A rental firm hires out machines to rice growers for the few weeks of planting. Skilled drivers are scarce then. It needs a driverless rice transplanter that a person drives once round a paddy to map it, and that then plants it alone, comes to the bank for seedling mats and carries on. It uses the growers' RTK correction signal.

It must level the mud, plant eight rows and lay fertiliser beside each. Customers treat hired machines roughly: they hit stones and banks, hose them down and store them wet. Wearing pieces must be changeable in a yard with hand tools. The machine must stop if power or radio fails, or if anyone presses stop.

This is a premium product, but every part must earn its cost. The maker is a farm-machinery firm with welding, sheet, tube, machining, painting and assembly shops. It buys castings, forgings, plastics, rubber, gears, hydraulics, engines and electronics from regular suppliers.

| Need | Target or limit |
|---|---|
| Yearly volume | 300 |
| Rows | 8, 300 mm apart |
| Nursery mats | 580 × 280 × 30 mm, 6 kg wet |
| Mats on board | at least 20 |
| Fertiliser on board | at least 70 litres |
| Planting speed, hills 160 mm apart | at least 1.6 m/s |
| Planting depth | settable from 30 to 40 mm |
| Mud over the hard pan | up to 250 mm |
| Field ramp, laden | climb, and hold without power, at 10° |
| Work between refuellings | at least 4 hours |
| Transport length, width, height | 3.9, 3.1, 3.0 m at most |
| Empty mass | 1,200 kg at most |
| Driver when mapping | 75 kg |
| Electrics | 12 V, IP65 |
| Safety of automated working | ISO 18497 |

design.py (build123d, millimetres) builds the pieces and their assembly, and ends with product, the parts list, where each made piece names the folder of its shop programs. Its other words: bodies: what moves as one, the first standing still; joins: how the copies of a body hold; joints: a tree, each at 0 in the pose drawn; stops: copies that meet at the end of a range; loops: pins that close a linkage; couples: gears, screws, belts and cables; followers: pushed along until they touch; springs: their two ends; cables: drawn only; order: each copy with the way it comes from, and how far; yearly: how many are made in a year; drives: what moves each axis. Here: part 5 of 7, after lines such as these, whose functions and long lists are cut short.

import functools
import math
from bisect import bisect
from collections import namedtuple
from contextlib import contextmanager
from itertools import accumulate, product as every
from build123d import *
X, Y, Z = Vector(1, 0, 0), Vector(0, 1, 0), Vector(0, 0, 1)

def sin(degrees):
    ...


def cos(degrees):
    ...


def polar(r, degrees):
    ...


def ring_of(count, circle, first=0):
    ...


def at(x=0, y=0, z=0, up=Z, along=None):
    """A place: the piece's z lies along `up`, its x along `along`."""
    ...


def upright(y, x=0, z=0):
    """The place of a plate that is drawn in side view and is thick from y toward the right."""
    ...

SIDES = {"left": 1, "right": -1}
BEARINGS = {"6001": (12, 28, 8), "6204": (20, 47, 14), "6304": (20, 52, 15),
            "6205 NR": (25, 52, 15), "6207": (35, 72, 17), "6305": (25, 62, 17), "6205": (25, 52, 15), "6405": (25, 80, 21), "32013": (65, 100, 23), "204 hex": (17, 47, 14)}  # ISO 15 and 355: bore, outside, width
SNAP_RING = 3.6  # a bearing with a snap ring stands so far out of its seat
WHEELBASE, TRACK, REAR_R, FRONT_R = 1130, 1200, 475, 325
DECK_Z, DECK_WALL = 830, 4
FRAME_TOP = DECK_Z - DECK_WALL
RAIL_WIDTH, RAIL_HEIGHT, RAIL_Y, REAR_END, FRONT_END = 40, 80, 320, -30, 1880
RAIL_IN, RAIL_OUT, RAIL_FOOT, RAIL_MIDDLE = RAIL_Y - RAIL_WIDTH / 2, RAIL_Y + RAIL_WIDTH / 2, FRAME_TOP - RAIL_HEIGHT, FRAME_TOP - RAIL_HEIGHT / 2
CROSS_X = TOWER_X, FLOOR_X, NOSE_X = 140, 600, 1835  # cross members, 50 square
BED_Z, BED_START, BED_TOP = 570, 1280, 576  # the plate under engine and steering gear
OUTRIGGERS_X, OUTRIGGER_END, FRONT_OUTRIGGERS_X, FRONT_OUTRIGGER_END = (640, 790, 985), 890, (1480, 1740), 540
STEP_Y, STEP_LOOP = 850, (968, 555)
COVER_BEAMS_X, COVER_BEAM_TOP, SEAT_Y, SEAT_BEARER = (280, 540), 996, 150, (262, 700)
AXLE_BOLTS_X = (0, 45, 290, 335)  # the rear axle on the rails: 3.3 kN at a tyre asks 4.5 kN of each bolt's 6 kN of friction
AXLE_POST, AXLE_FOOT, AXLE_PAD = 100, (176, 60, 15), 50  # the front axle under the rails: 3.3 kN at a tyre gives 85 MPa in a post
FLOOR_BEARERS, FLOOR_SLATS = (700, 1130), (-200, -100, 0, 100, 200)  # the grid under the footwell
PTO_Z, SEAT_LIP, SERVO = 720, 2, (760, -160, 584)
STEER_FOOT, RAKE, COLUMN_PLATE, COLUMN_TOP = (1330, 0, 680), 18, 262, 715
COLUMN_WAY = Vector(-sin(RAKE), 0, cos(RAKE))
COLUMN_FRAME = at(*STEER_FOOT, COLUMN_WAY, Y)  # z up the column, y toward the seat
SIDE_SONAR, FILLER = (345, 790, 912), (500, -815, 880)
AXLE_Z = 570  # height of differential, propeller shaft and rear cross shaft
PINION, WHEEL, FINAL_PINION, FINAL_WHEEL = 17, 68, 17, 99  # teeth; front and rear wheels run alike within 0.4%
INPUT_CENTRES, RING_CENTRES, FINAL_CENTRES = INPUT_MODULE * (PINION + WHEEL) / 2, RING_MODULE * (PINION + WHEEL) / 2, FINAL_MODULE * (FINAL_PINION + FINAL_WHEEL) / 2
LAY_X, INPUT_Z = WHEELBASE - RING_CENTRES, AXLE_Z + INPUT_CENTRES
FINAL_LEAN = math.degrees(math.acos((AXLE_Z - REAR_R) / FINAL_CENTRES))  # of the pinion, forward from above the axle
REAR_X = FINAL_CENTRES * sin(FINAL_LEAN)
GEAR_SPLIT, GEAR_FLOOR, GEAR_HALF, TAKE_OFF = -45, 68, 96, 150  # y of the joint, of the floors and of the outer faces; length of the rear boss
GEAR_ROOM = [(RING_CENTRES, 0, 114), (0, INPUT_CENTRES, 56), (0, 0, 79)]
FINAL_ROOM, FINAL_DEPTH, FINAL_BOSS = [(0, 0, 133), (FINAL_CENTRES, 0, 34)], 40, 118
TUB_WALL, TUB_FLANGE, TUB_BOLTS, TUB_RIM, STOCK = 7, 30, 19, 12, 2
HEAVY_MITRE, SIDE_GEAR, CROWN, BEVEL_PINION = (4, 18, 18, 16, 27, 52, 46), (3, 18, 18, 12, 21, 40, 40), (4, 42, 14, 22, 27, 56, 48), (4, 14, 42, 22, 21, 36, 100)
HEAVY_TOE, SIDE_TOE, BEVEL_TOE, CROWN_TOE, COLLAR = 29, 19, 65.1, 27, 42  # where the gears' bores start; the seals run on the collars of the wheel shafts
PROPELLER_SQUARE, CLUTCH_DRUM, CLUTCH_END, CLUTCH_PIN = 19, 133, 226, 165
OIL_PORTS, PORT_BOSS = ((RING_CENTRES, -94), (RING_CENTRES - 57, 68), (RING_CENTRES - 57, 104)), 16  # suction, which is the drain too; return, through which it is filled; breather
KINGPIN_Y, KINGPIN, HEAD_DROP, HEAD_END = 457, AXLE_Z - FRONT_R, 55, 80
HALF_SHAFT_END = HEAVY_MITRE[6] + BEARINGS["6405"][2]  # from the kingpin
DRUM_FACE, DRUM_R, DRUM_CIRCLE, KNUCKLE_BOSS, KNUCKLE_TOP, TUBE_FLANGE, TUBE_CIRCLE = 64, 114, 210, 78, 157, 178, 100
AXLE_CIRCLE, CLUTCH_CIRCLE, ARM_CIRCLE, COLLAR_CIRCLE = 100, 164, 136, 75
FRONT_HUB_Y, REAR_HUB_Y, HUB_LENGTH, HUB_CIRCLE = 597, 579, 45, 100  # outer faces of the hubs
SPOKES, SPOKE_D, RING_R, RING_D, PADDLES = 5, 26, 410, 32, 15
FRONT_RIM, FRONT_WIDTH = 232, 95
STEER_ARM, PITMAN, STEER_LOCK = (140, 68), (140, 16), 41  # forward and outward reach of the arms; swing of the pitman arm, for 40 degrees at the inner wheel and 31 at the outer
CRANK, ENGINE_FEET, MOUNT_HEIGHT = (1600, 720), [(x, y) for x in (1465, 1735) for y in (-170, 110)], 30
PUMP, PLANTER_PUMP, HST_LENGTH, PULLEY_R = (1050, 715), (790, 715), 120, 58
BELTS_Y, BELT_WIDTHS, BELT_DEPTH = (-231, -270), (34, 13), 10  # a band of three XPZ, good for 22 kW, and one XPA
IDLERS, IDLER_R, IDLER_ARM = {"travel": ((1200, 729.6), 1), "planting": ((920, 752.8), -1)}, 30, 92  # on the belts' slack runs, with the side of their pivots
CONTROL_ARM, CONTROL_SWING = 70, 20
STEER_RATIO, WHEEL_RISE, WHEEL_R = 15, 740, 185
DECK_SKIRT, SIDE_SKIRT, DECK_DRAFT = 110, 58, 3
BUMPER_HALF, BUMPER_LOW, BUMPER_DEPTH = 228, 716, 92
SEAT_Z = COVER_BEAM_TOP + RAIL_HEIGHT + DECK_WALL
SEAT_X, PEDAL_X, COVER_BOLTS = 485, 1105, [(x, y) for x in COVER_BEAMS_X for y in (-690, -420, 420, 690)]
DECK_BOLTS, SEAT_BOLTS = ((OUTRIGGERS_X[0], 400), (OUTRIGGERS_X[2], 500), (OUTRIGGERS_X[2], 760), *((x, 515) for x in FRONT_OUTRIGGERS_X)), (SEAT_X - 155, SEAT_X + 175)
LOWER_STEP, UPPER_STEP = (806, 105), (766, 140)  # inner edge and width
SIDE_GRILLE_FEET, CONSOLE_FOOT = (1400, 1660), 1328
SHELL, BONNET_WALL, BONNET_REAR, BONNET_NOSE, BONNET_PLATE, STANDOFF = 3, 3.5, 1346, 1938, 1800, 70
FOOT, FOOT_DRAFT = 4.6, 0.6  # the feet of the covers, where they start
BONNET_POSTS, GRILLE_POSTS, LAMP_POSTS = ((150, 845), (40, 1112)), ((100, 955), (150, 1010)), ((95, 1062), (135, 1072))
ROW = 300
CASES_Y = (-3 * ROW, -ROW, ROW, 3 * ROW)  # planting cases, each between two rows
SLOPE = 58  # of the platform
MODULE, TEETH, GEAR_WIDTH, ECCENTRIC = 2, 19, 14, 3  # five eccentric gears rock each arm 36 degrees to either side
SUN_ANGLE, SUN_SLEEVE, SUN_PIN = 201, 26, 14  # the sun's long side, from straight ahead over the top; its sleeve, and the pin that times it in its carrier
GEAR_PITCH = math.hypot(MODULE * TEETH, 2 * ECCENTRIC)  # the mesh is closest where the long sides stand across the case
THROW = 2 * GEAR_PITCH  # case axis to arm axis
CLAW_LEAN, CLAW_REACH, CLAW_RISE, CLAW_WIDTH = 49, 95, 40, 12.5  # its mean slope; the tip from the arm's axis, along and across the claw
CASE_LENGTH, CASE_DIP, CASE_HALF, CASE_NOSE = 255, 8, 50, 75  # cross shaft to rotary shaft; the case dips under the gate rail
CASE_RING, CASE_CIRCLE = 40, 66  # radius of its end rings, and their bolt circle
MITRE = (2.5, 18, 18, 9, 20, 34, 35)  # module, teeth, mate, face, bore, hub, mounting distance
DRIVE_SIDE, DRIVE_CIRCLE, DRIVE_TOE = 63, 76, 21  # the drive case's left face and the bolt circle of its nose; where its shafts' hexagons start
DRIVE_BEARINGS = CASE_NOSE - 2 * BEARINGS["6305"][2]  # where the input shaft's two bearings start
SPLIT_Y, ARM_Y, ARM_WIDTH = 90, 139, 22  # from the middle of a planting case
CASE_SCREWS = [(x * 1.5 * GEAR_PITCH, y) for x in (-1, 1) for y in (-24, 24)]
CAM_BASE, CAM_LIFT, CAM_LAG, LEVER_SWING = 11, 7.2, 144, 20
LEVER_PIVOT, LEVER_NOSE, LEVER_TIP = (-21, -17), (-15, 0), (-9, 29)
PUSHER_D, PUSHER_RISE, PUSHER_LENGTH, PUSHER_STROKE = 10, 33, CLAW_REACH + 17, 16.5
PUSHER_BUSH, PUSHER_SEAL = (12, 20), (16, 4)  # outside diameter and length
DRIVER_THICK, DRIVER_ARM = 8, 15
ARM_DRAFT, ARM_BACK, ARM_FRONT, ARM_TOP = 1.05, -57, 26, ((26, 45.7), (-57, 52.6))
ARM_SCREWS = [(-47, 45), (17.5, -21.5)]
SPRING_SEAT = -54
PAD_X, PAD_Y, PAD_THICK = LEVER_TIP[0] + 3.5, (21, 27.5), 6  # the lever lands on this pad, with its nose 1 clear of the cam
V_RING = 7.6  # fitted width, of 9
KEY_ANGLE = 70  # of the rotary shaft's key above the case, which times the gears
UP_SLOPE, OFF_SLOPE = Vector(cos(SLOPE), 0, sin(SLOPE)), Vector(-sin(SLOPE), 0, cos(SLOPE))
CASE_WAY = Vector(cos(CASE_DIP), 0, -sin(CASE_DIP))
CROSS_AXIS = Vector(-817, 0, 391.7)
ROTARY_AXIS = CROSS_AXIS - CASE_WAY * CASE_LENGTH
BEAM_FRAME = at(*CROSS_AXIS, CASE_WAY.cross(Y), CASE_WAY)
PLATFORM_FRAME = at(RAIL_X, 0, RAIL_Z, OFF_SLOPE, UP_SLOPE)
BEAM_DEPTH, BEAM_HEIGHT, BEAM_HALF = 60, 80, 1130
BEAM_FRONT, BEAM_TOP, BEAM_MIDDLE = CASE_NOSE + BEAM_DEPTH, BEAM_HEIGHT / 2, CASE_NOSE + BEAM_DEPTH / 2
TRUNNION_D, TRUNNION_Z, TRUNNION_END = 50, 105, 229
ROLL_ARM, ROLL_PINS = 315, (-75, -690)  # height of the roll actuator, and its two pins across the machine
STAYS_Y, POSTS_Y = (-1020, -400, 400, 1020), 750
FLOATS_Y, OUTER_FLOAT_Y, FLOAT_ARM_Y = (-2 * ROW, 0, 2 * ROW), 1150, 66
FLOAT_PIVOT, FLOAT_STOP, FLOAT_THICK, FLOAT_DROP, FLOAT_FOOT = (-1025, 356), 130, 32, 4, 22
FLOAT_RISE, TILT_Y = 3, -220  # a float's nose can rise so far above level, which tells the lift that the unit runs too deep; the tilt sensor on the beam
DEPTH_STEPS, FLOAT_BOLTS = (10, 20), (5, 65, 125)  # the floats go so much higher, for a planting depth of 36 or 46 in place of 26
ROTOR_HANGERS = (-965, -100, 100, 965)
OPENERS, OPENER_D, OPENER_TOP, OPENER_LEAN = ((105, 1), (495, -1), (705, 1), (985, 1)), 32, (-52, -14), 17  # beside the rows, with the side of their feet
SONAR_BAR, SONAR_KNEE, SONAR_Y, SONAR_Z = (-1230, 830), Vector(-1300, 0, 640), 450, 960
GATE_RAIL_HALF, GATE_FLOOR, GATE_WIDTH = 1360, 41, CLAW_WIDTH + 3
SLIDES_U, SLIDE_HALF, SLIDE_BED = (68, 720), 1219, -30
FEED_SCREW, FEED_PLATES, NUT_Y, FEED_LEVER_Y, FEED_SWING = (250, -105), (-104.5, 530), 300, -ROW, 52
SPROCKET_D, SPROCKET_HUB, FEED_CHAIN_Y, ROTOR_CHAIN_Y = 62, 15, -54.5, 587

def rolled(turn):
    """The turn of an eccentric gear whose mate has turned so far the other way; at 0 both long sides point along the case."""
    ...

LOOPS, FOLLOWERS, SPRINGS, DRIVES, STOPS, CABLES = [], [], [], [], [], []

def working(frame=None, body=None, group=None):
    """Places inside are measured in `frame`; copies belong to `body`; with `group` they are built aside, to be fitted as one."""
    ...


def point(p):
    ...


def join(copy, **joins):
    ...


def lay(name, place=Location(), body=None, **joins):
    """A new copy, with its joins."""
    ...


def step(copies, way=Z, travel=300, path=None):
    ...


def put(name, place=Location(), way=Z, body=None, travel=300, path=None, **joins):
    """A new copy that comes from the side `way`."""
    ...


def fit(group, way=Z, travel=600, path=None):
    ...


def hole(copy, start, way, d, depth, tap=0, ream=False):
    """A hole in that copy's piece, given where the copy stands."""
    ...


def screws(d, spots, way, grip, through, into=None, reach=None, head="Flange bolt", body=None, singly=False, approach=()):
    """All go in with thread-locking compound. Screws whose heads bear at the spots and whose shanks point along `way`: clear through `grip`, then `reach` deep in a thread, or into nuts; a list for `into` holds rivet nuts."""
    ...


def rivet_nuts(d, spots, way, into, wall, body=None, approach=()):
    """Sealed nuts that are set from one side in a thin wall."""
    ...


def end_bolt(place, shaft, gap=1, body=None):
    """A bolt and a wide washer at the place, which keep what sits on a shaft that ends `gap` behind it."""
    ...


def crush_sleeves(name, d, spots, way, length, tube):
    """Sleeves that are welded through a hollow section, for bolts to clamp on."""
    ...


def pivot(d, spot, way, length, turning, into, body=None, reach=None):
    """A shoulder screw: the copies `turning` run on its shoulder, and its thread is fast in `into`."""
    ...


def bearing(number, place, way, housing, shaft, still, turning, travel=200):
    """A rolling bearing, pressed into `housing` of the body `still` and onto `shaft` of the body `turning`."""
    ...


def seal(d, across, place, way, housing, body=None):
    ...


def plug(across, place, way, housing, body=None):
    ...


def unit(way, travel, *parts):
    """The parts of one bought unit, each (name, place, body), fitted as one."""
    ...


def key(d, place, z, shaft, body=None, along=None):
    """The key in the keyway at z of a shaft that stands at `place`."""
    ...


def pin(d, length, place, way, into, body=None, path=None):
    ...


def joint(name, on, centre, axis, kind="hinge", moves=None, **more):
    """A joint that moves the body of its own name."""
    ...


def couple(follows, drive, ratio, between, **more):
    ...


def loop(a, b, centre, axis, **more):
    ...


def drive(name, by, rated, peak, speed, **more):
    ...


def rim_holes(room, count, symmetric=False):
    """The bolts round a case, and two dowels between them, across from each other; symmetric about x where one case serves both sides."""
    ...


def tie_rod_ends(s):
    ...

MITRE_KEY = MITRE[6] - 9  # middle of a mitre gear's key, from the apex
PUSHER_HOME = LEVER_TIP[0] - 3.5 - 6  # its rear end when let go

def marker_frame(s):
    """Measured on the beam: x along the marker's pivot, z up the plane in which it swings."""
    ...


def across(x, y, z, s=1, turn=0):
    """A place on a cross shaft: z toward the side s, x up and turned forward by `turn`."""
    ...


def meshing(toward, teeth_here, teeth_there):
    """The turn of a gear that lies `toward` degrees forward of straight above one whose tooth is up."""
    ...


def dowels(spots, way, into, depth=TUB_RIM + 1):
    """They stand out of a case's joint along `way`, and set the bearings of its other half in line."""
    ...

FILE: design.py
def gearbox():
    """The gear case with its three cross shafts and the rear take-off; returns the halves and the side gears. It holds the hydraulic oil, and its joint is sealed
    with liquid gasket; the other cases are packed with grease."""
    joint("travel", "frame", (WHEELBASE, 0, AXLE_Z), Y)
    joint("lay shaft", "frame", (LAY_X, 0, AXLE_Z), Y)
    joint("input shaft", "frame", (LAY_X, 0, INPUT_Z), Y)
    joint("propeller shaft", "frame", (LAY_X - TAKE_OFF, 0, AXLE_Z), X)
    halves = {1: put("Left gear case", at(LAY_X, GEAR_SPLIT, AXLE_Z, Y, X))}
    with working(body="lay shaft", group="lay shaft"):
        lay_shaft = put("Lay shaft", place := across(LAY_X, 0, AXLE_Z))
        mitre = put("Heavy mitre gear", place, Y, press=lay_shaft)
        gear = put("Input gear", place * Pos(0, 0, HEAVY_MITRE[6]), Y, press=lay_shaft)
        put("Lay spacer", place * Pos(0, 0, GEAR_FLOOR - 2), Y)
    fit("lay shaft", -Y, 300)
    take_off = put("Heavy mitre gear", at(LAY_X, 0, AXLE_Z, -X, Y), body="propeller shaft", path=[-X * 16, -Y * 200])
    pinion = put("Input pinion", across(LAY_X, 0, INPUT_Z, 1, meshing(0, WHEEL, PINION)), -Y, "input shaft")
    with working(body="travel", group="differential"):
        cup = put("Differential case", across(WHEELBASE, 0, AXLE_Z))
        sides = {1: put("Side gear", across(WHEELBASE, 0, AXLE_Z), -Y)}
        spiders = [put("Spider gear", at(WHEELBASE, 0, AXLE_Z, Z * s, X), -Y) for s in (1, -1)]
        put("Spider pin", Pos(WHEELBASE, 0, AXLE_Z), Z, press=[cup, *spiders])
        sides[-1] = put("Side gear", across(WHEELBASE, 0, AXLE_Z, -1), -Y)
        ring = put("Ring gear", across(WHEELBASE, 0, AXLE_Z, -1, meshing(90, PINION, WHEEL)), -Y)
        screws(8, [(WHEELBASE + x, -25, AXLE_Z + z) for x, z in ring_of(6, 122, 30)], -Y, 10, cup, ring, 10)
    fit("differential", -Y, 300)
    bolts, pins = rim_holes(GEAR_ROOM, 12)
    dowels(spots := [(LAY_X + x, GEAR_SPLIT, AXLE_Z + z) for x, z in pins], -Y, halves[1])
    halves[-1] = put("Right gear case", at(LAY_X, GEAR_SPLIT, AXLE_Z, -Y, X), -Y)
    for spot in spots:
        hole(halves[-1], spot, -Y, 8, TUB_RIM + 1, ream=True)
    screws(8, [(LAY_X + x, GEAR_SPLIT - TUB_RIM, AXLE_Z + z) for x, z in bolts], Y, TUB_RIM, halves[-1], halves[1], 12)
    for s, half in halves.items():
        bearing("6207", across(WHEELBASE, s * 75, AXLE_Z, s), Y * s, half, cup if s > 0 else ring, "frame", "travel")
        bearing("6204", across(LAY_X, s * 75, AXLE_Z, s), Y * s, half, lay_shaft, "frame", "lay shaft")
        bearing("6204", across(LAY_X, s * 75, INPUT_Z, s), Y * s, half, pinion, "frame", "input shaft")
        plug(47, across(LAY_X, s * 89, INPUT_Z if s > 0 else AXLE_Z, s), Y * s, half)
        seal(20, 47, across(LAY_X, s * 89, AXLE_Z if s > 0 else INPUT_Z, s), Y * s, half)
    for x, z in OIL_PORTS:
        hole(halves[1], spot := (LAY_X + x, GEAR_FLOOR + PORT_BOSS, AXLE_Z + z), -Y, 16, PORT_BOSS + 5, PORT_BOSS + 2)
        put("Hose nipple", at(*spot, Y), Y, travel=30)
    shaft = put("Take-off shaft", place := at(LAY_X, 0, AXLE_Z, -X, Y), -X, "propeller shaft", 200, press=take_off)
    bearing("6305", place * Pos(0, 0, TAKE_OFF - 62), -X, halves[1], shaft, "frame", "propeller shaft")
    put("Take-off spacer", place * Pos(0, 0, TAKE_OFF - 45), -X)
    bearing("6305", place * Pos(0, 0, TAKE_OFF - 29), -X, halves[1], shaft, "frame", "propeller shaft")
    put("Bore circlip", place * Pos(0, 0, TAKE_OFF - 12), -X, travel=60, snap=halves[1])
    seal(25, 62, place * Pos(0, 0, TAKE_OFF - 7), -X, halves[1])
    couple("lay shaft", "travel", -WHEEL / PINION, (lay_shaft, ring))
    couple("input shaft", "lay shaft", -WHEEL / PINION, (pinion, gear))
    couple("propeller shaft", "lay shaft", 1, (take_off, mitre))
    return halves, sides


def pinion_carrier(group, name, place, body):
    """A kingpin tube with its shaft, bearings and bevel pinion, built aside."""
    with working(place, body, group):
        tube = put("Kingpin tube", body="frame")
        inner = bearing("6205", Pos(0, 0, KINGPIN - HEAVY_MITRE[6] - 15), Z, tube, None, "frame", body)[1]
        shaft = put(name, press=inner)
        bearing("6205", Pos(0, 0, BEVEL_PINION[6]), -Z, tube, shaft, "frame", body)
        gears = [put("Bevel pinion", way=-Z, press=shaft)]
        end_bolt(at(0, 0, BEVEL_TOE, -Z), shaft)
        if name == "Kingpin shaft":
            gears.append(put("Heavy mitre gear", at(0, 0, KINGPIN, -Z, X), press=shaft))
    return tube, gears


def hub(place, shaft):
    """The hub on a wheel shaft, with its outer face at the place."""
    with working(place):
        flange = put("Wheel hub", travel=100)
        screws(12, [(0, 0, 6)], -Z, 7, put("End washer", travel=20), shaft, 24)
    return flange


def inboard_bearing(place, way, cover, shaft, still, wheel):
    """The inner bearing of a wheel shaft, shut in by its collar on liquid gasket and an end cap."""
    bearing("6205 NR", place, way, cover, shaft, still, wheel, 60)
    with working(place * Rot(180, 0, 0), still):
        end_bolt(Location(), shaft, body=wheel)
        collar = put("Bearing collar", Pos(0, 0, -SNAP_RING), travel=40)
        screws(6, [(x, y, 6 - SNAP_RING) for x, y in ring_of(3, COLLAR_CIRCLE)], -Z, 6, collar, cover, 9, "Cap screw", singly=True)
        plug(52, Pos(0, 0, 18 - SNAP_RING), Z, collar)

def front_final_drive(side, half, side_gear):
    """Axle case, kingpin and knuckle of one side; returns the axle case, the steering arm and the hub."""
    s, centre = SIDES[side], Vector(WHEELBASE, SIDES[side] * KINGPIN_Y, FRONT_R)
    kingpin = joint(f"{side} kingpin shaft", "frame", centre, Z * s)
    knuckle = joint(f"{side} knuckle", kingpin, centre, Z * s)  # it swings on the kingpin tube; its angle is counted from the shaft inside, so that steering rolls the wheel as driving does
    wheel, outward = joint(f"{side} front wheel", knuckle, centre, Y), lambda y: across(WHEELBASE, s * (KINGPIN_Y + y), FRONT_R, s)
    with working(group=f"{side} axle case"):
        case = put("Front axle case", at(WHEELBASE, 0, AXLE_Z, X * -s, Y * s))
        seal(25, 52, across(WHEELBASE, s * GEAR_HALF, AXLE_Z, s), Y * -s, case)  # between the gear case's oil and the grease
    fit(f"{side} axle case", Y * s, 100)
    screws(10, [(WHEELBASE + x, s * (GEAR_HALF + 12.4), AXLE_Z + z) for x, z in ring_of(4, AXLE_CIRCLE, 45)], Y * -s, 12.4, case, half, 12, singly=True)
    with working(body="travel", group=f"{side} half shaft"):
        shaft = put("Half shaft", place := across(WHEELBASE, 0, AXLE_Z, s))
        mitre = put("Heavy mitre gear", place * Pos(0, 0, KINGPIN_Y), Y * s, press=shaft)
    fit(f"{side} half shaft", Y * s, 600)
    join(shaft, press=side_gear)  # its hexagon slides into the side gear
    bearing("6405", place * Pos(0, 0, KINGPIN_Y + HEAVY_MITRE[6]), Y * s, case, shaft, "frame", "travel")
    put("Head circlip", place * Pos(0, 0, KINGPIN_Y + HALF_SHAFT_END), Y * s, travel=30, snap=case)
    plug(80, place * Pos(0, 0, KINGPIN_Y + HEAD_END - 7), Y * s, case)
    tube, (pinion, top_mitre) = pinion_carrier(kingpin, "Kingpin shaft", Pos(centre), kingpin)
    fit(kingpin, -Z, 200)
    with working(Pos(centre)):
        screws(8, [(x, y, TUBE_FLANGE) for x, y in ring_of(6, TUBE_CIRCLE)], Z, 12, tube, case, 12, "Cap screw")
        with working(body=knuckle, group=f"{side} steering arm"):
            arm = put("Steering arm", arm_place := at(0, 0, KNUCKLE_TOP, Z, (STEER_ARM[0], s * STEER_ARM[1], 0)))
            seal(72, 90, Pos(0, 0, KNUCKLE_TOP + 3), Z, arm)
        fit(f"{side} steering arm", -Z, 200)
        races = [bearing("32013", Pos(0, 0, KNUCKLE_TOP - 23), -Z, None, tube, knuckle, "frame")[0]]  # back to back; 3.3 kN at the tyre puts 30 of their 127 kN on them
        put("Kingpin spacer", Pos(0, 0, KNUCKLE_TOP - 31), -Z, knuckle)
        races.append(bearing("32013", Pos(0, 0, KNUCKLE_TOP - 54), -Z, None, tube, knuckle, "frame")[0])
        put("Kingpin circlip", Pos(0, 0, KNUCKLE_TOP - 56.5), -Z, travel=80, snap=tube)
    with working(body=knuckle, group=knuckle):
        housing = put("Knuckle", at(*centre, X * s, Y * s))
        inner = bearing("6207", outward(KNUCKLE_BOSS - 24), Y * s, housing, None, knuckle, wheel)[1]
        seal(COLLAR, 72, outward(KNUCKLE_BOSS - 7), Y * s, housing)
        axle = put("Front wheel shaft", outward(0), Y * s, wheel, press=inner)
        crown = put("Crown wheel", across(*centre, -s), Y * -s, wheel, press=axle)
        put("Front crown spacer", outward(-CROWN[6]) * Rot(180, 0, 0), Y * -s, wheel)
        dowels(spots := [centre + Vector(x, -s * DRUM_FACE, z) for x, z in ring_of(2, DRUM_CIRCLE)], Y * -s, housing, 20)
        cover = put("Drum cover", outward(-DRUM_FACE - 12), Y * -s)
        for spot in spots:
            hole(cover, spot, Y * -s, 8, TUB_RIM + 1, ream=True)
        screws(8, [centre + Vector(x, -s * (DRUM_FACE + 12), z) for x, z in ring_of(6, DRUM_CIRCLE, 30)], Y * s, 12, cover, housing, 12)
        inboard_bearing(outward(-DRUM_FACE - 12 - SNAP_RING), Y * -s, cover, axle, knuckle, wheel)
        with working(body=wheel):
            flange = hub(outward(FRONT_HUB_Y - KINGPIN_Y), axle)
    fit(knuckle, -Z, 200)
    join(housing, press=races)
    with working(Pos(centre) * arm_place, knuckle):
        screws(8, [(*polar(ARM_CIRCLE / 2, a + turn), 10) for a in (0, 180) for turn in (-12, 12)], -Z, 10, arm, housing, 14, "Cap screw", singly=True)
    couple(kingpin, "travel", 1, (top_mitre, mitre))
    couple(wheel, knuckle, -BEVEL_PINION[1] / CROWN[1], (crown, pinion), planet=True)
    return case, arm, flange


REAR_TURN = meshing(180 + FINAL_LEAN, FINAL_PINION, FINAL_WHEEL)


def rear_axle():
    """Built aside; returns the final covers and the hubs by side."""
    centre, body = Vector(REAR_X, 0, AXLE_Z), joint("rear cross shaft", "frame", (REAR_X, 0, AXLE_Z), Y)
    case = put("Rear axle case", at(*centre, -Z, Y))
    inner = bearing("6207", across(REAR_X, DRUM_FACE - 17, AXLE_Z), Y, case, None, "frame", body)[1]
    shaft = put("Crown shaft", across(*centre), -Y, body, press=inner)
    crown = put("Crown wheel", across(*centre, -1), -Y, body, press=shaft)
    put("Rear crown spacer", across(REAR_X, -CROWN[6], AXLE_Z, -1), -Y, body)
    tube, (pinion,) = pinion_carrier("rear pinion", "Rear pinion shaft", at(*centre, X, Y), "propeller shaft")
    fit("rear pinion", X, 200)
    screws(8, [centre + Vector(TUBE_FLANGE + 12, y, z) for y, z in ring_of(6, TUBE_CIRCLE)], -X, 12, tube, case, 12, "Cap screw")
    couple(body, "propeller shaft", BEVEL_PINION[1] / CROWN[1], (crown, pinion))
    covers, hubs, inside = {}, {}, RAIL_OUT + 12
    bolts, pins = rim_holes(FINAL_ROOM, 10, symmetric=True)
    for side, s in SIDES.items():
        wheel = joint(f"{side} rear wheel", "frame", (0, s * TRACK / 2, REAR_R), Y)
        upper, lower = lambda y: across(REAR_X, s * y, AXLE_Z, s), lambda y: across(0, s * y, REAR_R, s, REAR_TURN)
        with working(group=f"{side} clutch drum"):
            flange = put("Axle flange" if s > 0 else "Drum cover", upper(DRUM_FACE))
            shell = put("Clutch drum", upper(DRUM_FACE + 12), Y * s, weld=flange)
            mouth = put("Clutch drum ring", upper(CLUTCH_END - 10), Y * s, weld=shell)
            if s < 0:
                steady = bearing("6205 NR", upper(DRUM_FACE - SNAP_RING), Y, flange, None, "frame", body)[1]
        if s < 0:
            dowels(spots := [centre + Vector(x, -DRUM_FACE, z) for x, z in ring_of(2, DRUM_CIRCLE)], -Y, case, 20)
            for spot in spots:
                hole(flange, spot, -Y, 8, TUB_RIM + 1, ream=True)
            join(shaft, press=steady)
        fit(f"{side} clutch drum", Y * s, 200)
        screws(8, [centre + Vector(x, s * (DRUM_FACE + 12), z) for x, z in ring_of(6, CLUTCH_CIRCLE if s > 0 else DRUM_CIRCLE, 30)], Y * -s, 12, flange, case, 12, singly=True)
        clutch, coil = unit(Y * s, 400, ("Side clutch", upper(80), body), ("Clutch coil", upper(80), "frame"))
        join(clutch, press=shaft)  # its hexagon bores slide on, and it is shut in between the shafts
        for held, depth in ((shell, 6), (coil, 21)):
            hole(held, spot := (REAR_X, s * CLUTCH_PIN, AXLE_Z - CLUTCH_DRUM / 2), Z, 8, depth, ream=True)
        pin(8, 20, Pos(spot), -Z, [shell, coil])
        with working(group=f"{side} axle arm"):
            lid = put("Axle flange", upper(CLUTCH_END) * Rot(0, 0, 30))
            arm = put("Axle tube", upper(CLUTCH_END + 12), Y * s, weld=lid)
            covers[s] = cover = put("Final cover", upright(s * (RAIL_OUT + 6) + 6, 0, REAR_R), Y * s, weld=arm)
        fit(f"{side} axle arm", Y * s, 200)
        screws(8, [centre + Vector(x, s * (CLUTCH_END + 12), z) for x, z in ring_of(6, CLUTCH_CIRCLE)], Y * -s, 12, lid, mouth, 10, singly=True)
        inner = bearing("6205", upper(RAIL_OUT - 1), Y * s, cover, None, "frame", body)[1]
        pinion = put("Final pinion", upper(0), Y * s, body, press=[inner, clutch])
        with working(group=f"{side} final drive"):
            housing = put("Final case", place := across(0, s * inside, REAR_R, s, FINAL_LEAN))
            races = [bearing("6205", upper(inside + FINAL_DEPTH), Y * -s, housing, None, "frame", body)[1], bearing("6207", lower(inside + FINAL_BOSS - 24), Y * s, housing, None, "frame", wheel)[1]]
            seal(COLLAR, 72, lower(inside + FINAL_BOSS - 7), Y * s, housing)
            axle = put("Rear wheel shaft", lower(0), Y * s, wheel, press=races[1])
            gear = put("Final gear", lower(RAIL_OUT + 19), Y * -s, wheel, press=axle)
            put("Final gear spacer", lower(RAIL_OUT + 19) * Rot(180, 0, 0), Y * -s, wheel)
            spots = [(place * Pos(x, y, 0)).position for x, y in pins]
            dowels(spots, Y * -s, housing)
            for spot in spots:
                hole(cover, spot, Y * -s, 8, TUB_RIM + 1, ream=True)
        fit(f"{side} final drive", Y * s, 200)
        join(pinion, press=races[0])
        with working(place):
            screws(8, [(x, y, -12) for x, y in bolts], Z, 12, cover, housing, 12, singly=True)
        inboard_bearing(across(0, s * (RAIL_OUT - SNAP_RING), REAR_R, s), Y * -s, cover, axle, "frame", wheel)
        with working(body=wheel):
            hubs[s] = hub(lower(REAR_HUB_Y), axle)
        couple(wheel, body, -FINAL_PINION / FINAL_WHEEL, (gear, pinion))
    return covers, hubs


def wheels(front_hubs, rear_hubs):
    """Returns each rear wheel's joint with its tyre."""
    rolling, studs = [], ring_of(SPOKES, HUB_CIRCLE, 180 / SPOKES)
    for side, s in SIDES.items():
        with working(across(WHEELBASE, s * TRACK / 2, FRONT_R, s), body := f"{side} front wheel"):
            with working(group=body):
                centre, tyre = put("Front wheel disc", Pos(0, 0, -3)), put("Front tyre")
                screws(10, [(x, y, 9) for x, y in ring_of(8, 2 * FRONT_RIM - 44)], -Z, 12, [tyre, centre])
            fit(body, travel=200)
            screws(12, [(x, y, 3) for x, y in studs], -Z, 6, centre, front_hubs[s], 14)
        with working(across(0, s * TRACK / 2, REAR_R, s, REAR_TURN), body := f"{side} rear wheel"):
            with working(group=body):
                star = put("Spoke plate", Pos(0, 0, -SPOKE_D / 2 - 8))
                spokes = [put("Spoke", at(*polar(70, a), 0, (*polar(1, a), 0)), weld=star) for a in range(0, 360, 360 // SPOKES)]
                ring = put("Wheel ring", weld=spokes)
                put("Hub disc", Pos(0, 0, SPOKE_D / 2), weld=spokes)
                tyre = put("Rear tyre", way="poured", overmould=ring)
            fit(body)
            screws(12, [(x, y, -SPOKE_D / 2) for x, y in studs], -Z, 8, star, rear_hubs[s], 12)
        rolling.append([body, tyre])
    return rolling


def front_axle(f):
    """Gear case, transmission and both final drives, hung under the rails; returns arms, hubs and the transmission's parts."""
    with working(group="front axle"):
        halves, side_gears = gearbox()
        cases, arms, hubs = zip(*(front_final_drive(side, halves[s], side_gears[s]) for side, s in SIDES.items()))
        brake = unit(Y, 60, ("Brake", across(LAY_X, GEAR_HALF, AXLE_Z), "frame"), ("Brake hub", across(LAY_X, GEAR_HALF, AXLE_Z), "lay shaft"))
        screws(8, [(LAY_X + x, GEAR_HALF + 45, AXLE_Z + z) for x, z in ring_of(4, 78, 45)], -Y, 45, brake[0], halves[1], 14)
        pump = joint("travel pump", "frame", (PUMP[0], -GEAR_HALF, PUMP[1]), -Y)
        control = joint("swash plate", "frame", (LAY_X, *SERVO[1:]), Z)
        hst = unit(-Y, 60, ("Travel transmission", upright(-GEAR_HALF, LAY_X, INPUT_Z), "frame"), ("Travel output", across(LAY_X, -GEAR_HALF, INPUT_Z, -1, meshing(0, WHEEL, PINION)), "input shaft"),
                   ("Travel input", upright(-GEAR_HALF, *PUMP), pump), ("Swash-plate shaft", at(LAY_X, SERVO[1], SERVO[2] + 6, -Z), control))
        screws(8, [(LAY_X + x, -GEAR_HALF - HST_LENGTH, INPUT_Z + z) for x, z in ring_of(4, 78, 45)], Y, HST_LENGTH, hst[0], halves[-1], 10)
        for name, y in zip(("Travel pulley", "Planting pulley"), BELTS_Y):
            put(name, upright(y, *PUMP), -Y, pump, 80, press=hst[2])
        drive("travel", hst[:2], 720, 1100, 1200, brake=True)
    fit("front axle", -Z)
    for s, case in zip((1, -1), cases):
        spots = [(WHEELBASE + x * (AXLE_FOOT[0] / 2 - 16), s * RAIL_Y + y, AXLE_Z + AXLE_PAD + AXLE_FOOT[2]) for x in (-1, 1) for y in (-16, 16)]
        screws(12, spots, -Z, AXLE_FOOT[2], f["foot"][s], case, 18)
    return dict(zip((1, -1), arms)), dict(zip((1, -1), hubs)), hst


def running_gear(f):
    """Returns the steering arms, the hubs and the travel transmission's parts."""
    arms, front_hubs, hst = front_axle(f)
    put("Propeller shaft", at(LAY_X - TAKE_OFF - 10.5, 0, AXLE_Z, -X), -X, "propeller shaft", 50)
    with working(group="rear axle"):
        covers, rear_hubs = rear_axle()
    fit("rear axle", path=[-X * 35, -Z * 600])
    for s, cover in covers.items():
        screws(12, [(x, s * (RAIL_OUT + 12), RAIL_MIDDLE) for x in AXLE_BOLTS_X], Y * -s, RAIL_WIDTH + 12, cover, reach=16)
    return arms, front_hubs, rear_hubs, hst


def tensioners(f):
    for name, ((x, z), side) in IDLERS.items():
        foot = Vector(x + side * math.sqrt(IDLER_ARM ** 2 - (RAIL_MIDDLE - z) ** 2), -RAIL_IN, RAIL_MIDDLE)
        nuts = rivet_nuts(10, [foot], -Y, f["rail"][-1], 5)
        place, roller = at(*foot, Y, Vector(x, -RAIL_IN, z) - foot), joint(f"{name} idler", "frame", (x, -RAIL_IN, z), Y)
        arm, _ = unit(Z, 300, ("Tensioner arm", place, "frame"), ("Tensioner roller", place * Pos(IDLER_ARM, 0, 14.2), roller))
        screws(10, [foot + Y * 4], -Y, 4, arm, nuts, approach=[Y * 10, Z * 500])


def power_plant(f, hst):
    """Engine, planting transmission, belts and speed servo; returns the planting transmission's case and output."""
    joint("speed control", "frame", SERVO, Z, range=[-CONTROL_SWING, CONTROL_SWING])
    servo = gearmotor(at(*SERVO[:2], SERVO[2] + 6, -Z, -X), f["servo"], 6, "speed control")
    drive("speed control", servo, 25, 40, 60)
    under, y = SERVO[2] - 20, SERVO[1] - CONTROL_ARM
    arms = []
    for x, body, output in ((SERVO[0], "speed control", servo[1]), (LAY_X, "swash plate", hst[3])):
        arms.append(put("Control arm", at(x, SERVO[1], under, Z, -Y), -Z, body, 50))
        screws(6, [(x + dx, SERVO[1], under) for dx in (-14, 14)], Z, 8, arms[-1], output, 8, body=body)
    link = put("Control rod", Pos(SERVO[0], y, under - 5.1), -Z, joint("control rod", "speed control", (SERVO[0], y, under), Z), 50)
    for x, body, arm in zip((SERVO[0], LAY_X), ("speed control", "swash plate"), arms):
        pivot(10, (x, y, under), Z, 5.1, [link], arm, body)
    loop("control rod", "swash plate", (LAY_X, y, under), Z)
    joint("engine", "frame", (CRANK[0], 0, CRANK[1]), -Y)
    with working(group="engine"):
        engine = unit(Z, 0, ("Engine", Pos(CRANK[0], 0, CRANK[1]), "frame"), ("Crankshaft", upright(0, *CRANK), "engine"))
        crank_pulley = put("Travel pulley", upright(BELTS_Y[0], *CRANK), -Y, "engine", 60, press=engine[1])
        mounts = [put("Engine mount", Pos(x, y, BED_TOP), -Z) for x, y in ENGINE_FEET]
        for (x, y), mount in zip(ENGINE_FEET, mounts):
            screws(8, [(x, y, BED_TOP + MOUNT_HEIGHT + 12)], -Z, 12, engine[0], mount, 8)
    fit("engine", travel=900)
    for (x, y), mount in zip(ENGINE_FEET, mounts):
        screws(8, [(x, y, BED_Z)], Z, 6, f["bed"], mount, 8)
    drive("engine", engine, 54, 62, 19200)
    radiator = put("Radiator", Pos(1550, 188, BED_TOP), travel=700)
    screws(8, [(1550 + x, 188, BED_Z) for x in (-120, 120)], Z, 6, f["bed"], radiator, 10)
    joint("planting", "frame", (FLOOR_X, 0, PTO_Z), -X, after={"lift": 0, "levelling": 0})
    joint("planting pump", "frame", (PLANTER_PUMP[0], -200, PLANTER_PUMP[1]), -Y)
    with working(group="planting transmission"):
        planter = unit(Z, 0, ("Planting transmission", Pos(FLOOR_X + 33, 0, PTO_Z), "frame"), ("Planting output", at(FLOOR_X + 33, 0, PTO_Z, X), "planting"), ("Planting input", upright(0, *PLANTER_PUMP), "planting pump"))
        planter_pulley = put("Planting pulley", upright(BELTS_Y[1], *PLANTER_PUMP), -Y, "planting pump", 60, press=planter[2])
    fit("planting transmission", path=[Z * 120, X * 90, Z * 600])
    screws(8, [(FLOOR_X + 25, y, PTO_Z + z) for y, z in ring_of(4, 96, 45)], X, 8, f["transmission"], planter[0], 12)
    tensioners(f)
    for name, y, rear, joints, pulleys in (("Travel belt", BELTS_Y[0], PUMP, ("travel pump", "engine"), ("Travel pulley-1", crank_pulley)), ("Planting belt", BELTS_Y[1], PLANTER_PUMP, ("planting pump", "travel pump"), (planter_pulley, "Planting pulley-1"))):
        couple(*joints, None, pulleys, belt=put(name, upright(y, *rear), "wound"))
    return planter[:2]


def steering(f, arms):
    joint("steering", "frame", STEER_FOOT, Z, range=[-STEER_LOCK, STEER_LOCK])
    joint("steering column", "frame", STEER_FOOT, COLUMN_WAY)
    gear = [lay("Steering gear", Pos(STEER_FOOT)), lay("Steering output", Pos(STEER_FOOT), "steering"), lay("Steering input", COLUMN_FRAME, "steering column")]
    step(gear, path=[Z * 62, X * 250, Z * 600])
    screws(10, [(STEER_FOOT[0] + x, y, BED_Z) for x in (-30, 30) for y in (-47, 47)], Z, 6, f["bed"], gear[0], 12)
    couple("steering column", "steering", STEER_RATIO, (gear[2], gear[1]), unit=True)
    eyes = FRONT_R + KNUCKLE_TOP + 10
    with working(body="steering"):
        pitman = put("Pitman arm", Pos(STEER_FOOT[0], 0, eyes + 16.2), -Z, travel=60)
        screws(8, [(STEER_FOOT[0] + x, y, eyes + 16.2) for x, y in ring_of(4, 42, 45)], Z, 12, pitman, gear[1], 8)
    for side, s in SIDES.items():
        outer, inner = (end + Z * eyes for end in tie_rod_ends(s))
        put("Tie rod", at(*(outer + Z * 0.1), Z, inner - outer), X, joint(f"{side} tie rod", "steering", inner, Z), 100)
        pivot(12, outer, -Z, 16.1, [], arms[s], f"{side} knuckle")
        pivot(12, inner + Z * 16.2, Z, 16.1, [], pitman, "steering")
        loop(f"{side} tie rod", f"{side} knuckle", outer, Z)
    with working(COLUMN_FRAME, "steering column"):
        inner = [bearing("204 hex", Pos(0, 0, COLUMN_PLATE - 2), -Z, f["column"], None, "frame", "steering column", 40)[1],
                 bearing("204 hex", Pos(0, 0, COLUMN_TOP - 14), Z, f["head"], None, "frame", "steering column", 40)[1]]
        wheel = put("Column gear", Pos(0, 0, COLUMN_PLATE - 25), Y)
        column = put("Steering column", Pos(0, 0, 30), travel=800, press=[*inner, wheel])
        top = Pos(INPUT_CENTRES, 0, COLUMN_PLATE + 12)
        motor = unit(Z, 100, ("Steering motor", top, "frame"), ("Steering motor shaft", top, joint("steering motor", "frame", top.position, Z)))
        screws(6, [(INPUT_CENTRES + x, y, COLUMN_PLATE) for x, y in ring_of(2, 54, 90)], Z, 12, f["column"], motor[0], 8, body="frame")
        pinion = put("Motor pinion", Pos(INPUT_CENTRES, 0, COLUMN_PLATE - 26), -Z, "steering motor", 40, press=motor[1])
    couple("steering motor", "steering column", -WHEEL / PINION, (pinion, wheel))
    drive("steering", motor, 6 * WHEEL / PINION * STEER_RATIO, 700, 24)
    return column


def steering_wheel(column):
    with working(COLUMN_FRAME, "steering column"):
        put("Column spacer", Pos(0, 0, COLUMN_TOP), travel=60)
        put("Steering wheel", Pos(0, 0, WHEEL_RISE), travel=60)
        screws(10, [(0, 0, WHEEL_RISE + 30)], -Z, 1, [], column, 18)


def floor_grid(f):
    """It carries both decks between the rails, and lifts out for work on the transmissions."""
    with working(group="floor grid"):
        bearers = [put("Floor bearer", at(FLOOR_BEARERS[0], 3 - RAIL_IN, FRAME_TOP - 15, Y))]
        slats = [put("Floor slat", at(FLOOR_BEARERS[0] + 15, y, FRAME_TOP - 10, X), X, weld=bearers[0]) for y in FLOOR_SLATS]
        bearers.append(put("Floor bearer", at(FLOOR_BEARERS[1], 3 - RAIL_IN, FRAME_TOP - 15, Y), X, weld=slats))
    fit("floor grid", path=[Z * 60, Y * 1500])
    for (x, bearer), s in every(zip(FLOOR_BEARERS, bearers), (1, -1)):
        hole(bearer, (x, s * (RAIL_IN - 20), FRAME_TOP), -Z, 15, 4)
        screws(8, [(x, s * (RAIL_IN - 20), FRAME_TOP - 27)], -Z, 3, bearer, f["cleat"][x, s], 18, "Cap screw", approach=[Z * 40])


def deck_and_covers(f):
    floor_grid(f)
    decks = {}
    for side, s in SIDES.items():
        nuts = [rivet_nuts(6, [(x, s * y, FRAME_TOP)], -Z, f["outrigger"][x, s], 3) for x, y in DECK_BOLTS]
        decks[s] = put(f"{side.title()} deck", Pos(0, 0, DECK_Z - DECK_SKIRT), path=[Z * 130, Y * (s * 1000)])
        screws(6, [(x, s * y, DECK_Z) for x, y in DECK_BOLTS], -Z, DECK_WALL, decks[s], nuts)
    mat = put("Floor mat", Pos(0, 0, DECK_Z), path=[Z * 20, Y * 1500])
    for s in (1, -1):
        screws(5, [(x, s * RAIL_Y, DECK_Z + 4) for x in (800, 1190)], -Z, 4 + DECK_WALL, [mat, decks[s]], f["rail"][s], 7)
    console = put("Console", at(0, 0, 0, Z, -X), path=[Z * 12, -X * 320, Y * 1300])
    pedal = put("Brake pedal", Pos(PEDAL_X, -RAIL_Y, DECK_Z + 4))
    for floor in (mat, decks[-1]):
        hole(floor, (PEDAL_X, -370, DECK_Z + 4), -Z, 10, 10)
    screws(5, [(PEDAL_X + x, -RAIL_Y, DECK_Z + 10) for x in (-45, 45)], -Z, 10 + DECK_WALL, [pedal, mat, decks[-1]], f["rail"][-1], 6)
    nuts = [rivet_nuts(6, [(x, y, COVER_BEAM_TOP)], -Z, f["beam"][x], 3) for x, y in COVER_BOLTS]
    seat_nuts = [rivet_nuts(10, [(x, s * SEAT_Y, SEAT_Z - DECK_WALL) for x in SEAT_BOLTS], -Z, f["seat"][s], 5) for s in (1, -1)]
    cover = put("Rear cover", Pos(0, 0, DECK_Z), travel=400)
    screws(6, [(x, y, COVER_BEAM_TOP + DECK_WALL) for x, y in COVER_BOLTS], -Z, DECK_WALL, cover, nuts)
    seat = put("Seat", Pos(SEAT_X, 0, SEAT_Z))
    for s in (1, -1):
        screws(10, [(x, s * SEAT_Y, SEAT_Z + 6) for x in SEAT_BOLTS], -Z, 6 + DECK_WALL, [seat, cover], seat_nuts, 20, singly=True)
        for name, (inner, _), z, bearers in (("Lower step", LOWER_STEP, FRAME_TOP, {x: f["outrigger"][x, s] for x in OUTRIGGERS_X[::2]}), ("Upper step", UPPER_STEP, COVER_BEAM_TOP, f["beam"])):
            nuts = [rivet_nuts(6, [(x, s * STEP_Y, z)], -Z, bearer, 3) for x, bearer in bearers.items()]
            grid = put(name, at(sum(bearers) / 2, s * inner, z, Z, X * s))
            screws(6, [(x, s * STEP_Y, z + DECK_WALL) for x in bearers], -Z, DECK_WALL, grid, nuts)
        sonar(at(SIDE_SONAR[0], s * SIDE_SONAR[1], SIDE_SONAR[2], Y * s, Z), f["sonar"][s])
    with working(at(FRONT_END + 6, 0, BUMPER_LOW, X, Y)):
        bumper = put("Bumper", travel=150)
        screws(6, [(s * 75, 72, DECK_WALL) for s in (1, -1)], -Z, DECK_WALL, bumper, f["front"], 8)
        for s in (1, -1):
            put("Bumper sonar", Pos(s * 168, 48, BUMPER_DEPTH - 18), travel=60, press=bumper)
    return decks, console


def bonnet(f, decks, console):
    with working(group="bonnet"):
        carrier = put("Bonnet plate", upright(185))
        feet = [Vector(NOSE_X - 6, s * 110, DECK_Z) for s in (1, -1)]
        nuts = rivet_nuts(5, feet, Z, carrier, 3)
        lamps = {s: put(f"{side.title()} headlamp", way=X) for side, s in SIDES.items()}
        for name, posts in (("Bonnet", BONNET_POSTS), ("Front grille", GRILLE_POSTS)):
            with working(group=name):
                put(name)
                standoffs = {(s * y, z): put("Standoff", at(BONNET_PLATE + 3, s * y, z, X), -X, travel=20) for y, z in posts for s in (1, -1)}
            fit(name, X, 700)
            for spot, standoff in standoffs.items():
                screws(5, [(BONNET_PLATE, *spot)], X, 3, carrier, standoff, 7)
        for s, unit_lamp in lamps.items():
            screws(5, [(BONNET_PLATE, s * y, z) for y, z in LAMP_POSTS], X, 3, carrier, unit_lamp, 13)
            hole(carrier, (BONNET_PLATE, s * 115, 1067), X, 12, 4)
        centre_mast(carrier)
    fit("bonnet", path=[Z * 8, X * 700])
    for s, foot in zip((1, -1), feet):
        hole(f["cross"][NOSE_X], foot - Z * (50 + DECK_WALL), Z, 14, 6)
        screws(5, [foot - Z * (5 + DECK_WALL)], Z, 5 + DECK_WALL, [f["cross"][NOSE_X], decks[s]], nuts, 11, approach=[-Z * 40])
    for side, s in SIDES.items():
        panel = put(f"{side.title()} side grille", way=Y * s, travel=200)
        for x, cover, run in (*((x, panel, RAIL_Y - 250) for x in SIDE_GRILLE_FEET), (CONSOLE_FOOT, console, BONNET_REAR + 1 - CONSOLE_FOOT)):
            thick = FOOT - (run - 5) * sin(FOOT_DRAFT)
            screws(5, [(x, s * RAIL_Y, DECK_Z + thick)], -Z, thick + DECK_WALL, [cover, decks[s]], f["rail"][s], 7)


def planting_arm(name, case, side, cocked, planet):
    """One arm, in the frame of its housing."""
    hand, middle = -SIDES[side], ROW / 2 - ARM_Y
    spot = lambda p, z: (p[0], hand * p[1], z)
    top = Vector(ARM_TOP[0][0] - ARM_TOP[1][0], hand * (ARM_TOP[0][1] - ARM_TOP[1][1])).normalized()
    up, foot = Z.cross(top) * hand, Vector(spot(ARM_TOP[0], middle)) - top * ARM_TOP[0][0]
    back = PUSHER_HOME - PUSHER_STROKE * cocked
    pusher_body = joint(name + " pusher", name, spot((0, PUSHER_RISE), middle), X, "slide", range=[-1, PUSHER_STROKE + 1] if cocked else [-PUSHER_STROKE - 1, 1])
    lever_body = joint(name + " lever", name, spot(LEVER_PIVOT, middle), Z * hand, range=[-LEVER_SWING, 1] if cocked else [0, LEVER_SWING + 1])
    with working(group=name):
        housing = put(f"{side.title()} arm housing", Location(), Z, travel=60)
        for part, depth in (("Pusher bush", PUSHER_BUSH[1] + PUSHER_SEAL[1]), ("Pusher seal", PUSHER_SEAL[1])):
            put(part, at(*spot((ARM_FRONT - depth, PUSHER_RISE), middle), X), X, travel=30, press=housing)
        cushion = put("Pusher pad", at(*spot((PAD_X, sum(PAD_Y) / 2), 0), X), travel=30, glue=housing)
        seat_of_claw = foot - up * (ARM_WIDTH / 2 * sin(ARM_DRAFT))
        up = (up - Z * sin(ARM_DRAFT)).normalized()
        claw = put("Claw", at(*seat_of_claw, up, top), up, travel=10)
        screws(4, [seat_of_claw + top * x + up * 2 for x in (8, -14)], -up, 2, claw, housing, 6, "Cap screw")
        spring = put("Cocked pusher spring" if cocked else "Pusher spring", at(*spot((SPRING_SEAT, PUSHER_RISE), middle), X), X, pusher_body, 100)
        pusher = put("Pusher", at(*spot((back, PUSHER_RISE), middle), X, Y * -hand), X, pusher_body, 80)
    fit(name, Z, 60)
    swing = Pos(*spot(LEVER_PIVOT, 0)) * Rot(0, 0, hand * LEVER_SWING * cocked) * Pos(*spot(LEVER_PIVOT, 0)).inverse()
    lever = put("Pusher lever", swing * at(0, 0, middle + 0.1 - 5 * hand, Z * hand, X), Z, lever_body, 40)
    put("Lever screw", at(*spot(LEVER_PIVOT, 5.8)), Z, travel=30)
    flange = put("Arm flange", at(0, 0, ARM_WIDTH + 2.5 - 2.5 * hand, Z * hand, X), Z, travel=30)
    screws(4, [spot(p, ARM_WIDTH + 5) for p in ARM_SCREWS], -Z, 5, flange, housing, 7, "Cap screw")
    with working(Pos(0, 0, ARM_WIDTH + 5) * Rot(0, 0, hand * (SUN_ANGLE + CLAW_LEAN))):
        pinned = [put("Arm driver", travel=30, press=planet), planet]
        for copy in pinned:
            hole(copy, (0, 12, DRIVER_THICK / 2), -Y, 4, 25, ream=True)
        pin(4, 24, at(0, -12, DRIVER_THICK / 2, Y), Y, pinned)
        screws(6, [(x, 0, DRIVER_THICK) for x in (-DRIVER_ARM, DRIVER_ARM)], -Z, DRIVER_THICK, [], flange, 5)
    SPRINGS.append({"copy": spring, "from": [name, point(spot((SPRING_SEAT, PUSHER_RISE), middle))], "to": [pusher_body, point(spot((back, PUSHER_RISE), middle))]})
    STOPS.append({"joint": lever_body, "at": -LEVER_SWING * cocked, "between": [lever, cushion]})
    FOLLOWERS.extend([{"joint": lever_body, "between": [lever, case], "toward": -1}, {"joint": pusher_body, "between": [pusher, lever], "toward": 1}])


def rotary_case(row, side, rotary, shaft, case):
    """One rotary case with its gears and arms, in a frame on its axis: z outward from the middle of the planting case, x toward the arm at the gate."""
    s, half = SIDES[side], GEAR_WIDTH / 2
    turn = lambda degrees: Rot(0, 0, -s * degrees)
    with working(turn(SUN_ANGLE - SLOPE), "unit"):
        carrier = put("Sun carrier", at(0, 0, CASE_HALF), travel=100)
        screws(6, [(*polar(CASE_CIRCLE / 2, a), CASE_HALF + 8) for a in (-80, 80)], -Z, 8, carrier, case, 8, "Cap screw")  # it fits one way only
    inner = put("Inner rotary half", at(0, 0, SPLIT_Y, -Z, X), Z, travel=100)
    seal(32, 42, at(0, 0, SPLIT_Y - 15), Z, inner)
    with working(turn(SUN_ANGLE - SLOPE), "unit"):
        sun = put("Sun gear", at(0, 0, SPLIT_Y), travel=100, press=carrier)
        for copy in (carrier, sun):
            hole(copy, (16, 0, CASE_HALF + SUN_PIN), -X, 4, 7, ream=True)
        pin(4, 8, at(11, 0, CASE_HALF + SUN_PIN, X), X, [carrier, sun])
    arms, turns = [], {}
    for k, name in ((1, f"row {row} first arm"), (-1, f"row {row} second arm")):
        idler_body = joint(name + " idler", rotary, (k * GEAR_PITCH, 0, SPLIT_Y), Z * s)
        joint(name, rotary, (k * THROW, 0, SPLIT_Y), Z * s)
        pin(10, 36, at(k * GEAR_PITCH, 0, SPLIT_Y - 18), Z, inner)
        ahead = 90 - 90 * k
        idler_turn = rolled(SUN_ANGLE - SLOPE - ahead)
        idler = put("Idler gear", at(k * GEAR_PITCH, 0, SPLIT_Y - half) * turn(ahead - idler_turn) * Pos(ECCENTRIC, 0, 0), Z, idler_body, 60)
        rings = bearing("6001", at(k * THROW, 0, SPLIT_Y - half - 9), Z, inner, None, rotary, name, 60)
        turns[k] = ahead + rolled(idler_turn)
        planet = put("Planet gear", at(k * THROW, 0, SPLIT_Y) * turn(turns[k]), Z, name, 60, press=rings[1])
        arms.append((k, name, planet, bearing("6001", at(k * THROW, 0, SPLIT_Y + half + 1), Z, None, planet, rotary, name, 100)[0]))
        # the ratio of eccentric gears changes as they turn, so each is moved by the teeth of the one before
        FOLLOWERS.extend([{"joint": idler_body, "between": [idler, sun], "pushed": True}, {"joint": name, "between": [planet, idler], "pushed": True}])
    outer = put("Outer rotary half", at(0, 0, SPLIT_Y), Z, travel=120, press=[arm[3] for arm in arms])
    screws(4, [(x, y, SPLIT_Y + 12) for x, y in CASE_SCREWS], -Z, 12, outer, inner, 8, "Cap screw")
    screws(10, [(0, 0, SPLIT_Y + 30)], -Z, 1, [], shaft, 18)
    for k, name, planet, _ in arms:
        cam_copy = put(f"{side.title()} cam", at(k * THROW, 0, SPLIT_Y, Z, X * k), Z, travel=90, press=outer)
        put("V-ring", Pos(k * THROW, 0, ARM_Y - V_RING), Z, travel=50, press=cam_copy)
        with working(at(k * THROW, 0, ARM_Y) * turn(turns[k] - SUN_ANGLE - CLAW_LEAN), name):
            planting_arm(name, cam_copy, side, k > 0, planet)


def geared_shaft(group, name, place, body, way):
    """A shaft with its key and mitre gear, built aside and slid into its barrel."""
    with working(body=body, group=group):
        shaft = put(name, place)
        key(20, place, MITRE_KEY, shaft)
        gear = put("Mitre gear", place, Plane(place).z_dir, travel=130, press=shaft)
    fit(group, way, 200)
    return shaft, gear


def bearing_plate(case, way):
    with working(at(*(way * CASE_HALF), way, X), "unit"):
        screws(6, [(x, y, 4) for x, y in ring_of(2, CASE_CIRCLE)], -Z, 4, put("Bearing plate", travel=60), case, 10, "Cap screw")

def planting_case(n):
    """The planting case n with its shafts and both rotary cases, in the beam's frame at its own y."""
    long_body = joint(f"long shaft {n}", "unit", (-CASE_LENGTH / 2, 0, 0), X)
    rotary = joint(f"rotary {n}", "unit", (-CASE_LENGTH, 0, 0), Y)
    case = put("Planting case")
    place = at(0, 0, 0, -X, Y)
    rings = bearing("6204", at(-MITRE[6], 0, 0, -X), X, case, None, "unit", long_body)
    long_shaft = put("Long shaft", place, X, long_body, 350, press=rings[1])
    bearing("6204", at(MITRE[6] - CASE_LENGTH, 0, 0, X), -X, case, long_shaft, "unit", long_body)
    gears = []
    for z, gear_place, way in ((MITRE_KEY, place, X), (CASE_LENGTH - MITRE_KEY, at(-CASE_LENGTH, 0, 0, X, Y), -X)):
        key(20, place, z, long_shaft, long_body, way)
        gears.append(put("Mitre gear", gear_place, way, long_body, 150, press=long_shaft))
    with_arms = Plane(BEAM_FRAME).to_local_coords(CROSS_AXIS + UP_SLOPE)
    shafts = []
    for name, x, body, way, toward in (("Cross shaft", 0, "cross shaft", -Y, Z), ("Rotary shaft", -CASE_LENGTH, rotary, Y, (cos(KEY_ANGLE), 0, sin(KEY_ANGLE)))):
        shafts.append(geared_shaft(f"{name.lower()} {n}", name, at(x, 0, 0, way, toward), body, way))
        for s in (1, -1):
            bearing("6304", at(x, s * MITRE[6], 0, Y * s), Y * s, case, shafts[-1][0], "unit", body)
    bearing_plate(case, -Y)
    couple(long_body, "cross shaft", -1, (gears[0], shafts[0][1]))
    couple(rotary, long_body, -1, (shafts[1][1], gears[1]))
    for side, s in SIDES.items():
        with working(at(-CASE_LENGTH, 0, 0, Y * s, with_arms), rotary):
            rotary_case(2 * n - (s < 0), side, rotary, shafts[1][0], case)
    return case


def unit_frame():
    """The welded frame of the planting unit."""
    with working(group="unit frame"):
        with working(BEAM_FRAME):
            beam = put("Cross beam", at(BEAM_MIDDLE, BEAM_HALF, 0, -Y, X))
            crush_sleeves("Beam sleeve", 13, [(BEAM_FRONT, y + dy, z) for y in (0, *CASES_Y) for dy, z in ring_of(4, CASE_CIRCLE if y else DRIVE_CIRCLE, 45)], -X, BEAM_DEPTH, beam)
            cheeks = [put("Trunnion plate", at(x, 0, BEAM_TOP, X, Y), weld=beam) for x in (CASE_NOSE + 5, BEAM_FRONT - 15)]
            trunnion = put("Trunnion", at(CASE_NOSE, 0, TRUNNION_Z, X), X, weld=cheeks)
            posts, brackets = {}, {}
            for s in (1, -1):
                cap = put("Beam cap", upright(s * (BEAM_HALF + 3) + 3, BEAM_MIDDLE), Y * s, weld=beam)
                put("Side guard", at(BEAM_MIDDLE, s * (BEAM_HALF + 6), 5, Y * s, X), Y * s, weld=cap)
                posts[s] = put("Platform post", at(BEAM_MIDDLE, s * POSTS_Y, BEAM_TOP), weld=beam)
                brackets[s] = put("Marker bracket", marker_frame(s) * at(3 - 3 * s, 0, 0, X * s, Y * s), Y * s, weld=cap)
            lug = put("Roll lug", at(BEAM_MIDDLE + 16, -POSTS_Y, ROLL_ARM, X, Y), X, weld=posts[-1])
            plates = [put("Feed lug", upright(y + 16, BEAM_MIDDLE, BEAM_TOP), weld=beam) for y in FEED_PLATES]
            hangers = [put("Rotor hanger", upright(y + 6, BEAM_FRONT, 0), X, weld=beam) for y in ROTOR_HANGERS]
        arms = {y: put("Float arm", upright(side + 4 + 4 * hand, *FLOAT_PIVOT), -X, weld=beam) for y, side, hand in FLOAT_PLACES}
        with working(PLATFORM_FRAME):
            stays = [put("Rail stay", at(GATE_FLOOR + 19, y, SLIDE_BED, -Z, X), weld=beam) for y in STAYS_Y]
            put("Platform tie", at(SLIDES_U[1] - 20, -POSTS_Y - 20, SLIDE_BED - 55, Y), -Z, weld=list(posts.values()))
            pads = [put("Post pad", at(SLIDES_U[1], s * POSTS_Y, SLIDE_BED - 8, Z, X * s), weld=posts[s]) for s in (1, -1)]
    fit("unit frame")
    return beam, trunnion, brackets, lug, plates, hangers, arms, stays, pads


# Each float's middle, the face of its arm, and the side of that face on which the arm lies
FLOAT_PLACES = [*((y, y + FLOAT_ARM_Y, 1) for y in FLOATS_Y), *((s * OUTER_FLOAT_Y, s * (OUTER_FLOAT_Y - FLOAT_FOOT), -s) for s in (1, -1))]


def planting_drive():
    """Drive case and planting cases on the beam, with the cross tubes between them."""
    bolts = lambda case, circle: screws(8, [(BEAM_FRONT, y, z) for y, z in ring_of(4, circle, 45)], -X, BEAM_DEPTH, [], case, 10)
    joint("cross shaft", "unit", (0, 0, 0), Y)
    joint("unit input", "unit", (CASE_NOSE, 0, 0), X)
    with working(group="drive case"):
        case = put("Drive case")
        place = at(0, 0, 0, X, Y)
        with working(body="unit input", group="input shaft"):
            shaft = put("Input shaft", place)
            gear = put("Side gear", place, -X, press=shaft)
        fit("input shaft", X, 200)
        back, width = SIDE_GEAR[6], BEARINGS["6305"][2]
        for x in (DRIVE_BEARINGS, DRIVE_BEARINGS + width):
            bearing("6305", at(x, 0, 0, X), X, case, shaft, "unit", "unit input")
        with working(at(0, 0, 0, Y, Z), "cross shaft", "drive shaft"):
            cross = put("Middle cross shaft")
            cross_gear = put("Side gear", way=-Z, travel=150, press=cross)
        fit("drive shaft", Y, 200)
        bearing("6305", at(0, back, 0, Y), Y, case, cross, "unit", "cross shaft")
        bearing("6304", at(0, -MITRE[6], 0, -Y), -Y, case, cross, "unit", "cross shaft")
        put("Bore circlip", at(0, back + width, 0, Y), Y, travel=60, snap=case)
        sprocket_copy = put("Sprocket", at(0, FEED_CHAIN_Y, 0, -Y), -Y, "cross shaft", press=cross)
        couple("cross shaft", "unit input", -1, (cross_gear, gear))
    fit("drive case", -X, 300)
    bolts(case, DRIVE_CIRCLE)
    cases = {}
    for n in (2, 3, 1, 4):
        y = CASES_Y[n - 1]
        s, inner = math.copysign(1, y), abs(y) < 2 * ROW
        put("Inner cross tube" if inner else "Outer cross tube", at(0, s * (ROW * (not inner) + 70.5), 0, Y * s, X), Y * s, "cross shaft", 60)
        with working(Pos(0, y, 0)):
            with working(group=f"planting case {n}"):
                cases[n] = planting_case(n)
            fit(f"planting case {n}", path=[Y * (s * 35), -X * 500])
            bolts(cases[n], CASE_CIRCLE)
    return cases, shaft, sprocket_copy


def furrow_openers(beam):
    for k, (y, s) in enumerate(((side * y, side * foot) for y, foot in OPENERS for side in (1, -1)), 1):
        with working(Pos(0, y, 0)):
            nuts = rivet_nuts(6, [(CASE_NOSE, s * dy, -28) for dy in (40, 60)], X, beam, 4)
            with working(group=f"opener {k}"):
                arm = put("Opener arm", at(0, 0, -28 - 11 * s, Z * s, X))
                put("Furrow opener", at(OPENER_TOP[0], 0, OPENER_TOP[1], (-sin(OPENER_LEAN), 0, -cos(OPENER_LEAN)), X), -Z, weld=arm)
            fit(f"opener {k}", -Z, 200)
            screws(6, [(CASE_NOSE - 4, s * dy, -28) for dy in (40, 60)], X, 4, arm, nuts)


def tilt_sensor(beam):
    spots = [Vector(BEAM_MIDDLE, TILT_Y + s * (FLOAT_BOLTS[1] - FLOAT_BOLTS[0]) / 2, BEAM_TOP) for s in (1, -1)]
    nuts = rivet_nuts(5, spots, -Z, beam, 4)
    screws(5, [spot + Z * 6 for spot in spots], -Z, 6, put("Float sensor", at(BEAM_MIDDLE, TILT_Y, BEAM_TOP, Z, Y), travel=60), nuts)


def rear_sonars(cases):
    """Caps of the planting cases; the inner two carry the sonars and the shields."""
    cap_place = lambda n: BEAM_FRAME * at(-CASE_LENGTH - CASE_HALF, CASES_Y[n - 1], 0, -X)
    caps = {n: put("Case cap", cap_place(n), -CASE_WAY) for n in (1, 4)}
    with working(group="sonar frame"):
        bar = put("Sonar bar", at(SONAR_BAR[0], SONAR_Y + 30, SONAR_BAR[1], -Y, X))
        tabs = {}
        for n, s in ((2, -1), (3, 1)):
            stay = put("Sonar stay", Pos(ROTARY_AXIS - CASE_WAY * (CASE_HALF + 4) + Y * (s * ROW)), -Z, weld=bar)
            caps[n] = put("Case cap", cap_place(n), CASE_WAY, weld=stay)
            put("Arm shield", SHIELD * Pos(0, 0, -s * (ROW + 60) - 200), X, weld=stay)
            tabs[s] = put("Sonar tab", at(SONAR_BAR[0] - 2, s * SONAR_Y, SONAR_BAR[1] + 20, X, Y), weld=bar)
    fit("sonar frame", -CASE_WAY)
    for n, cap in caps.items():
        with working(cap_place(n)):
            screws(6, [(x, 0, 4) for x in (-CASE_CIRCLE / 2, CASE_CIRCLE / 2)], -Z, 4, cap, cases[n], 8)
    for s, tab in tabs.items():
        sonar(at(SONAR_BAR[0] - 2, s * SONAR_Y, SONAR_Z, -X, Y), tab)


def shield_place():
    low, high = ROTARY_AXIS - CASE_WAY * (CASE_HALF + 154), SONAR_KNEE
    way = (high - low).normalized()
    return at(*(high - way * 28 - way.cross(Y) * 11), -Y, Y.cross(way))


SHIELD = shield_place()


def sonar(place, tab, grip=4):
    with working(place):
        sensor = put("Sonar", Location(), Z, travel=120)
        screws(6, [(0, y, -grip) for y in (-18, 18)], Z, grip, tab, sensor, 8)
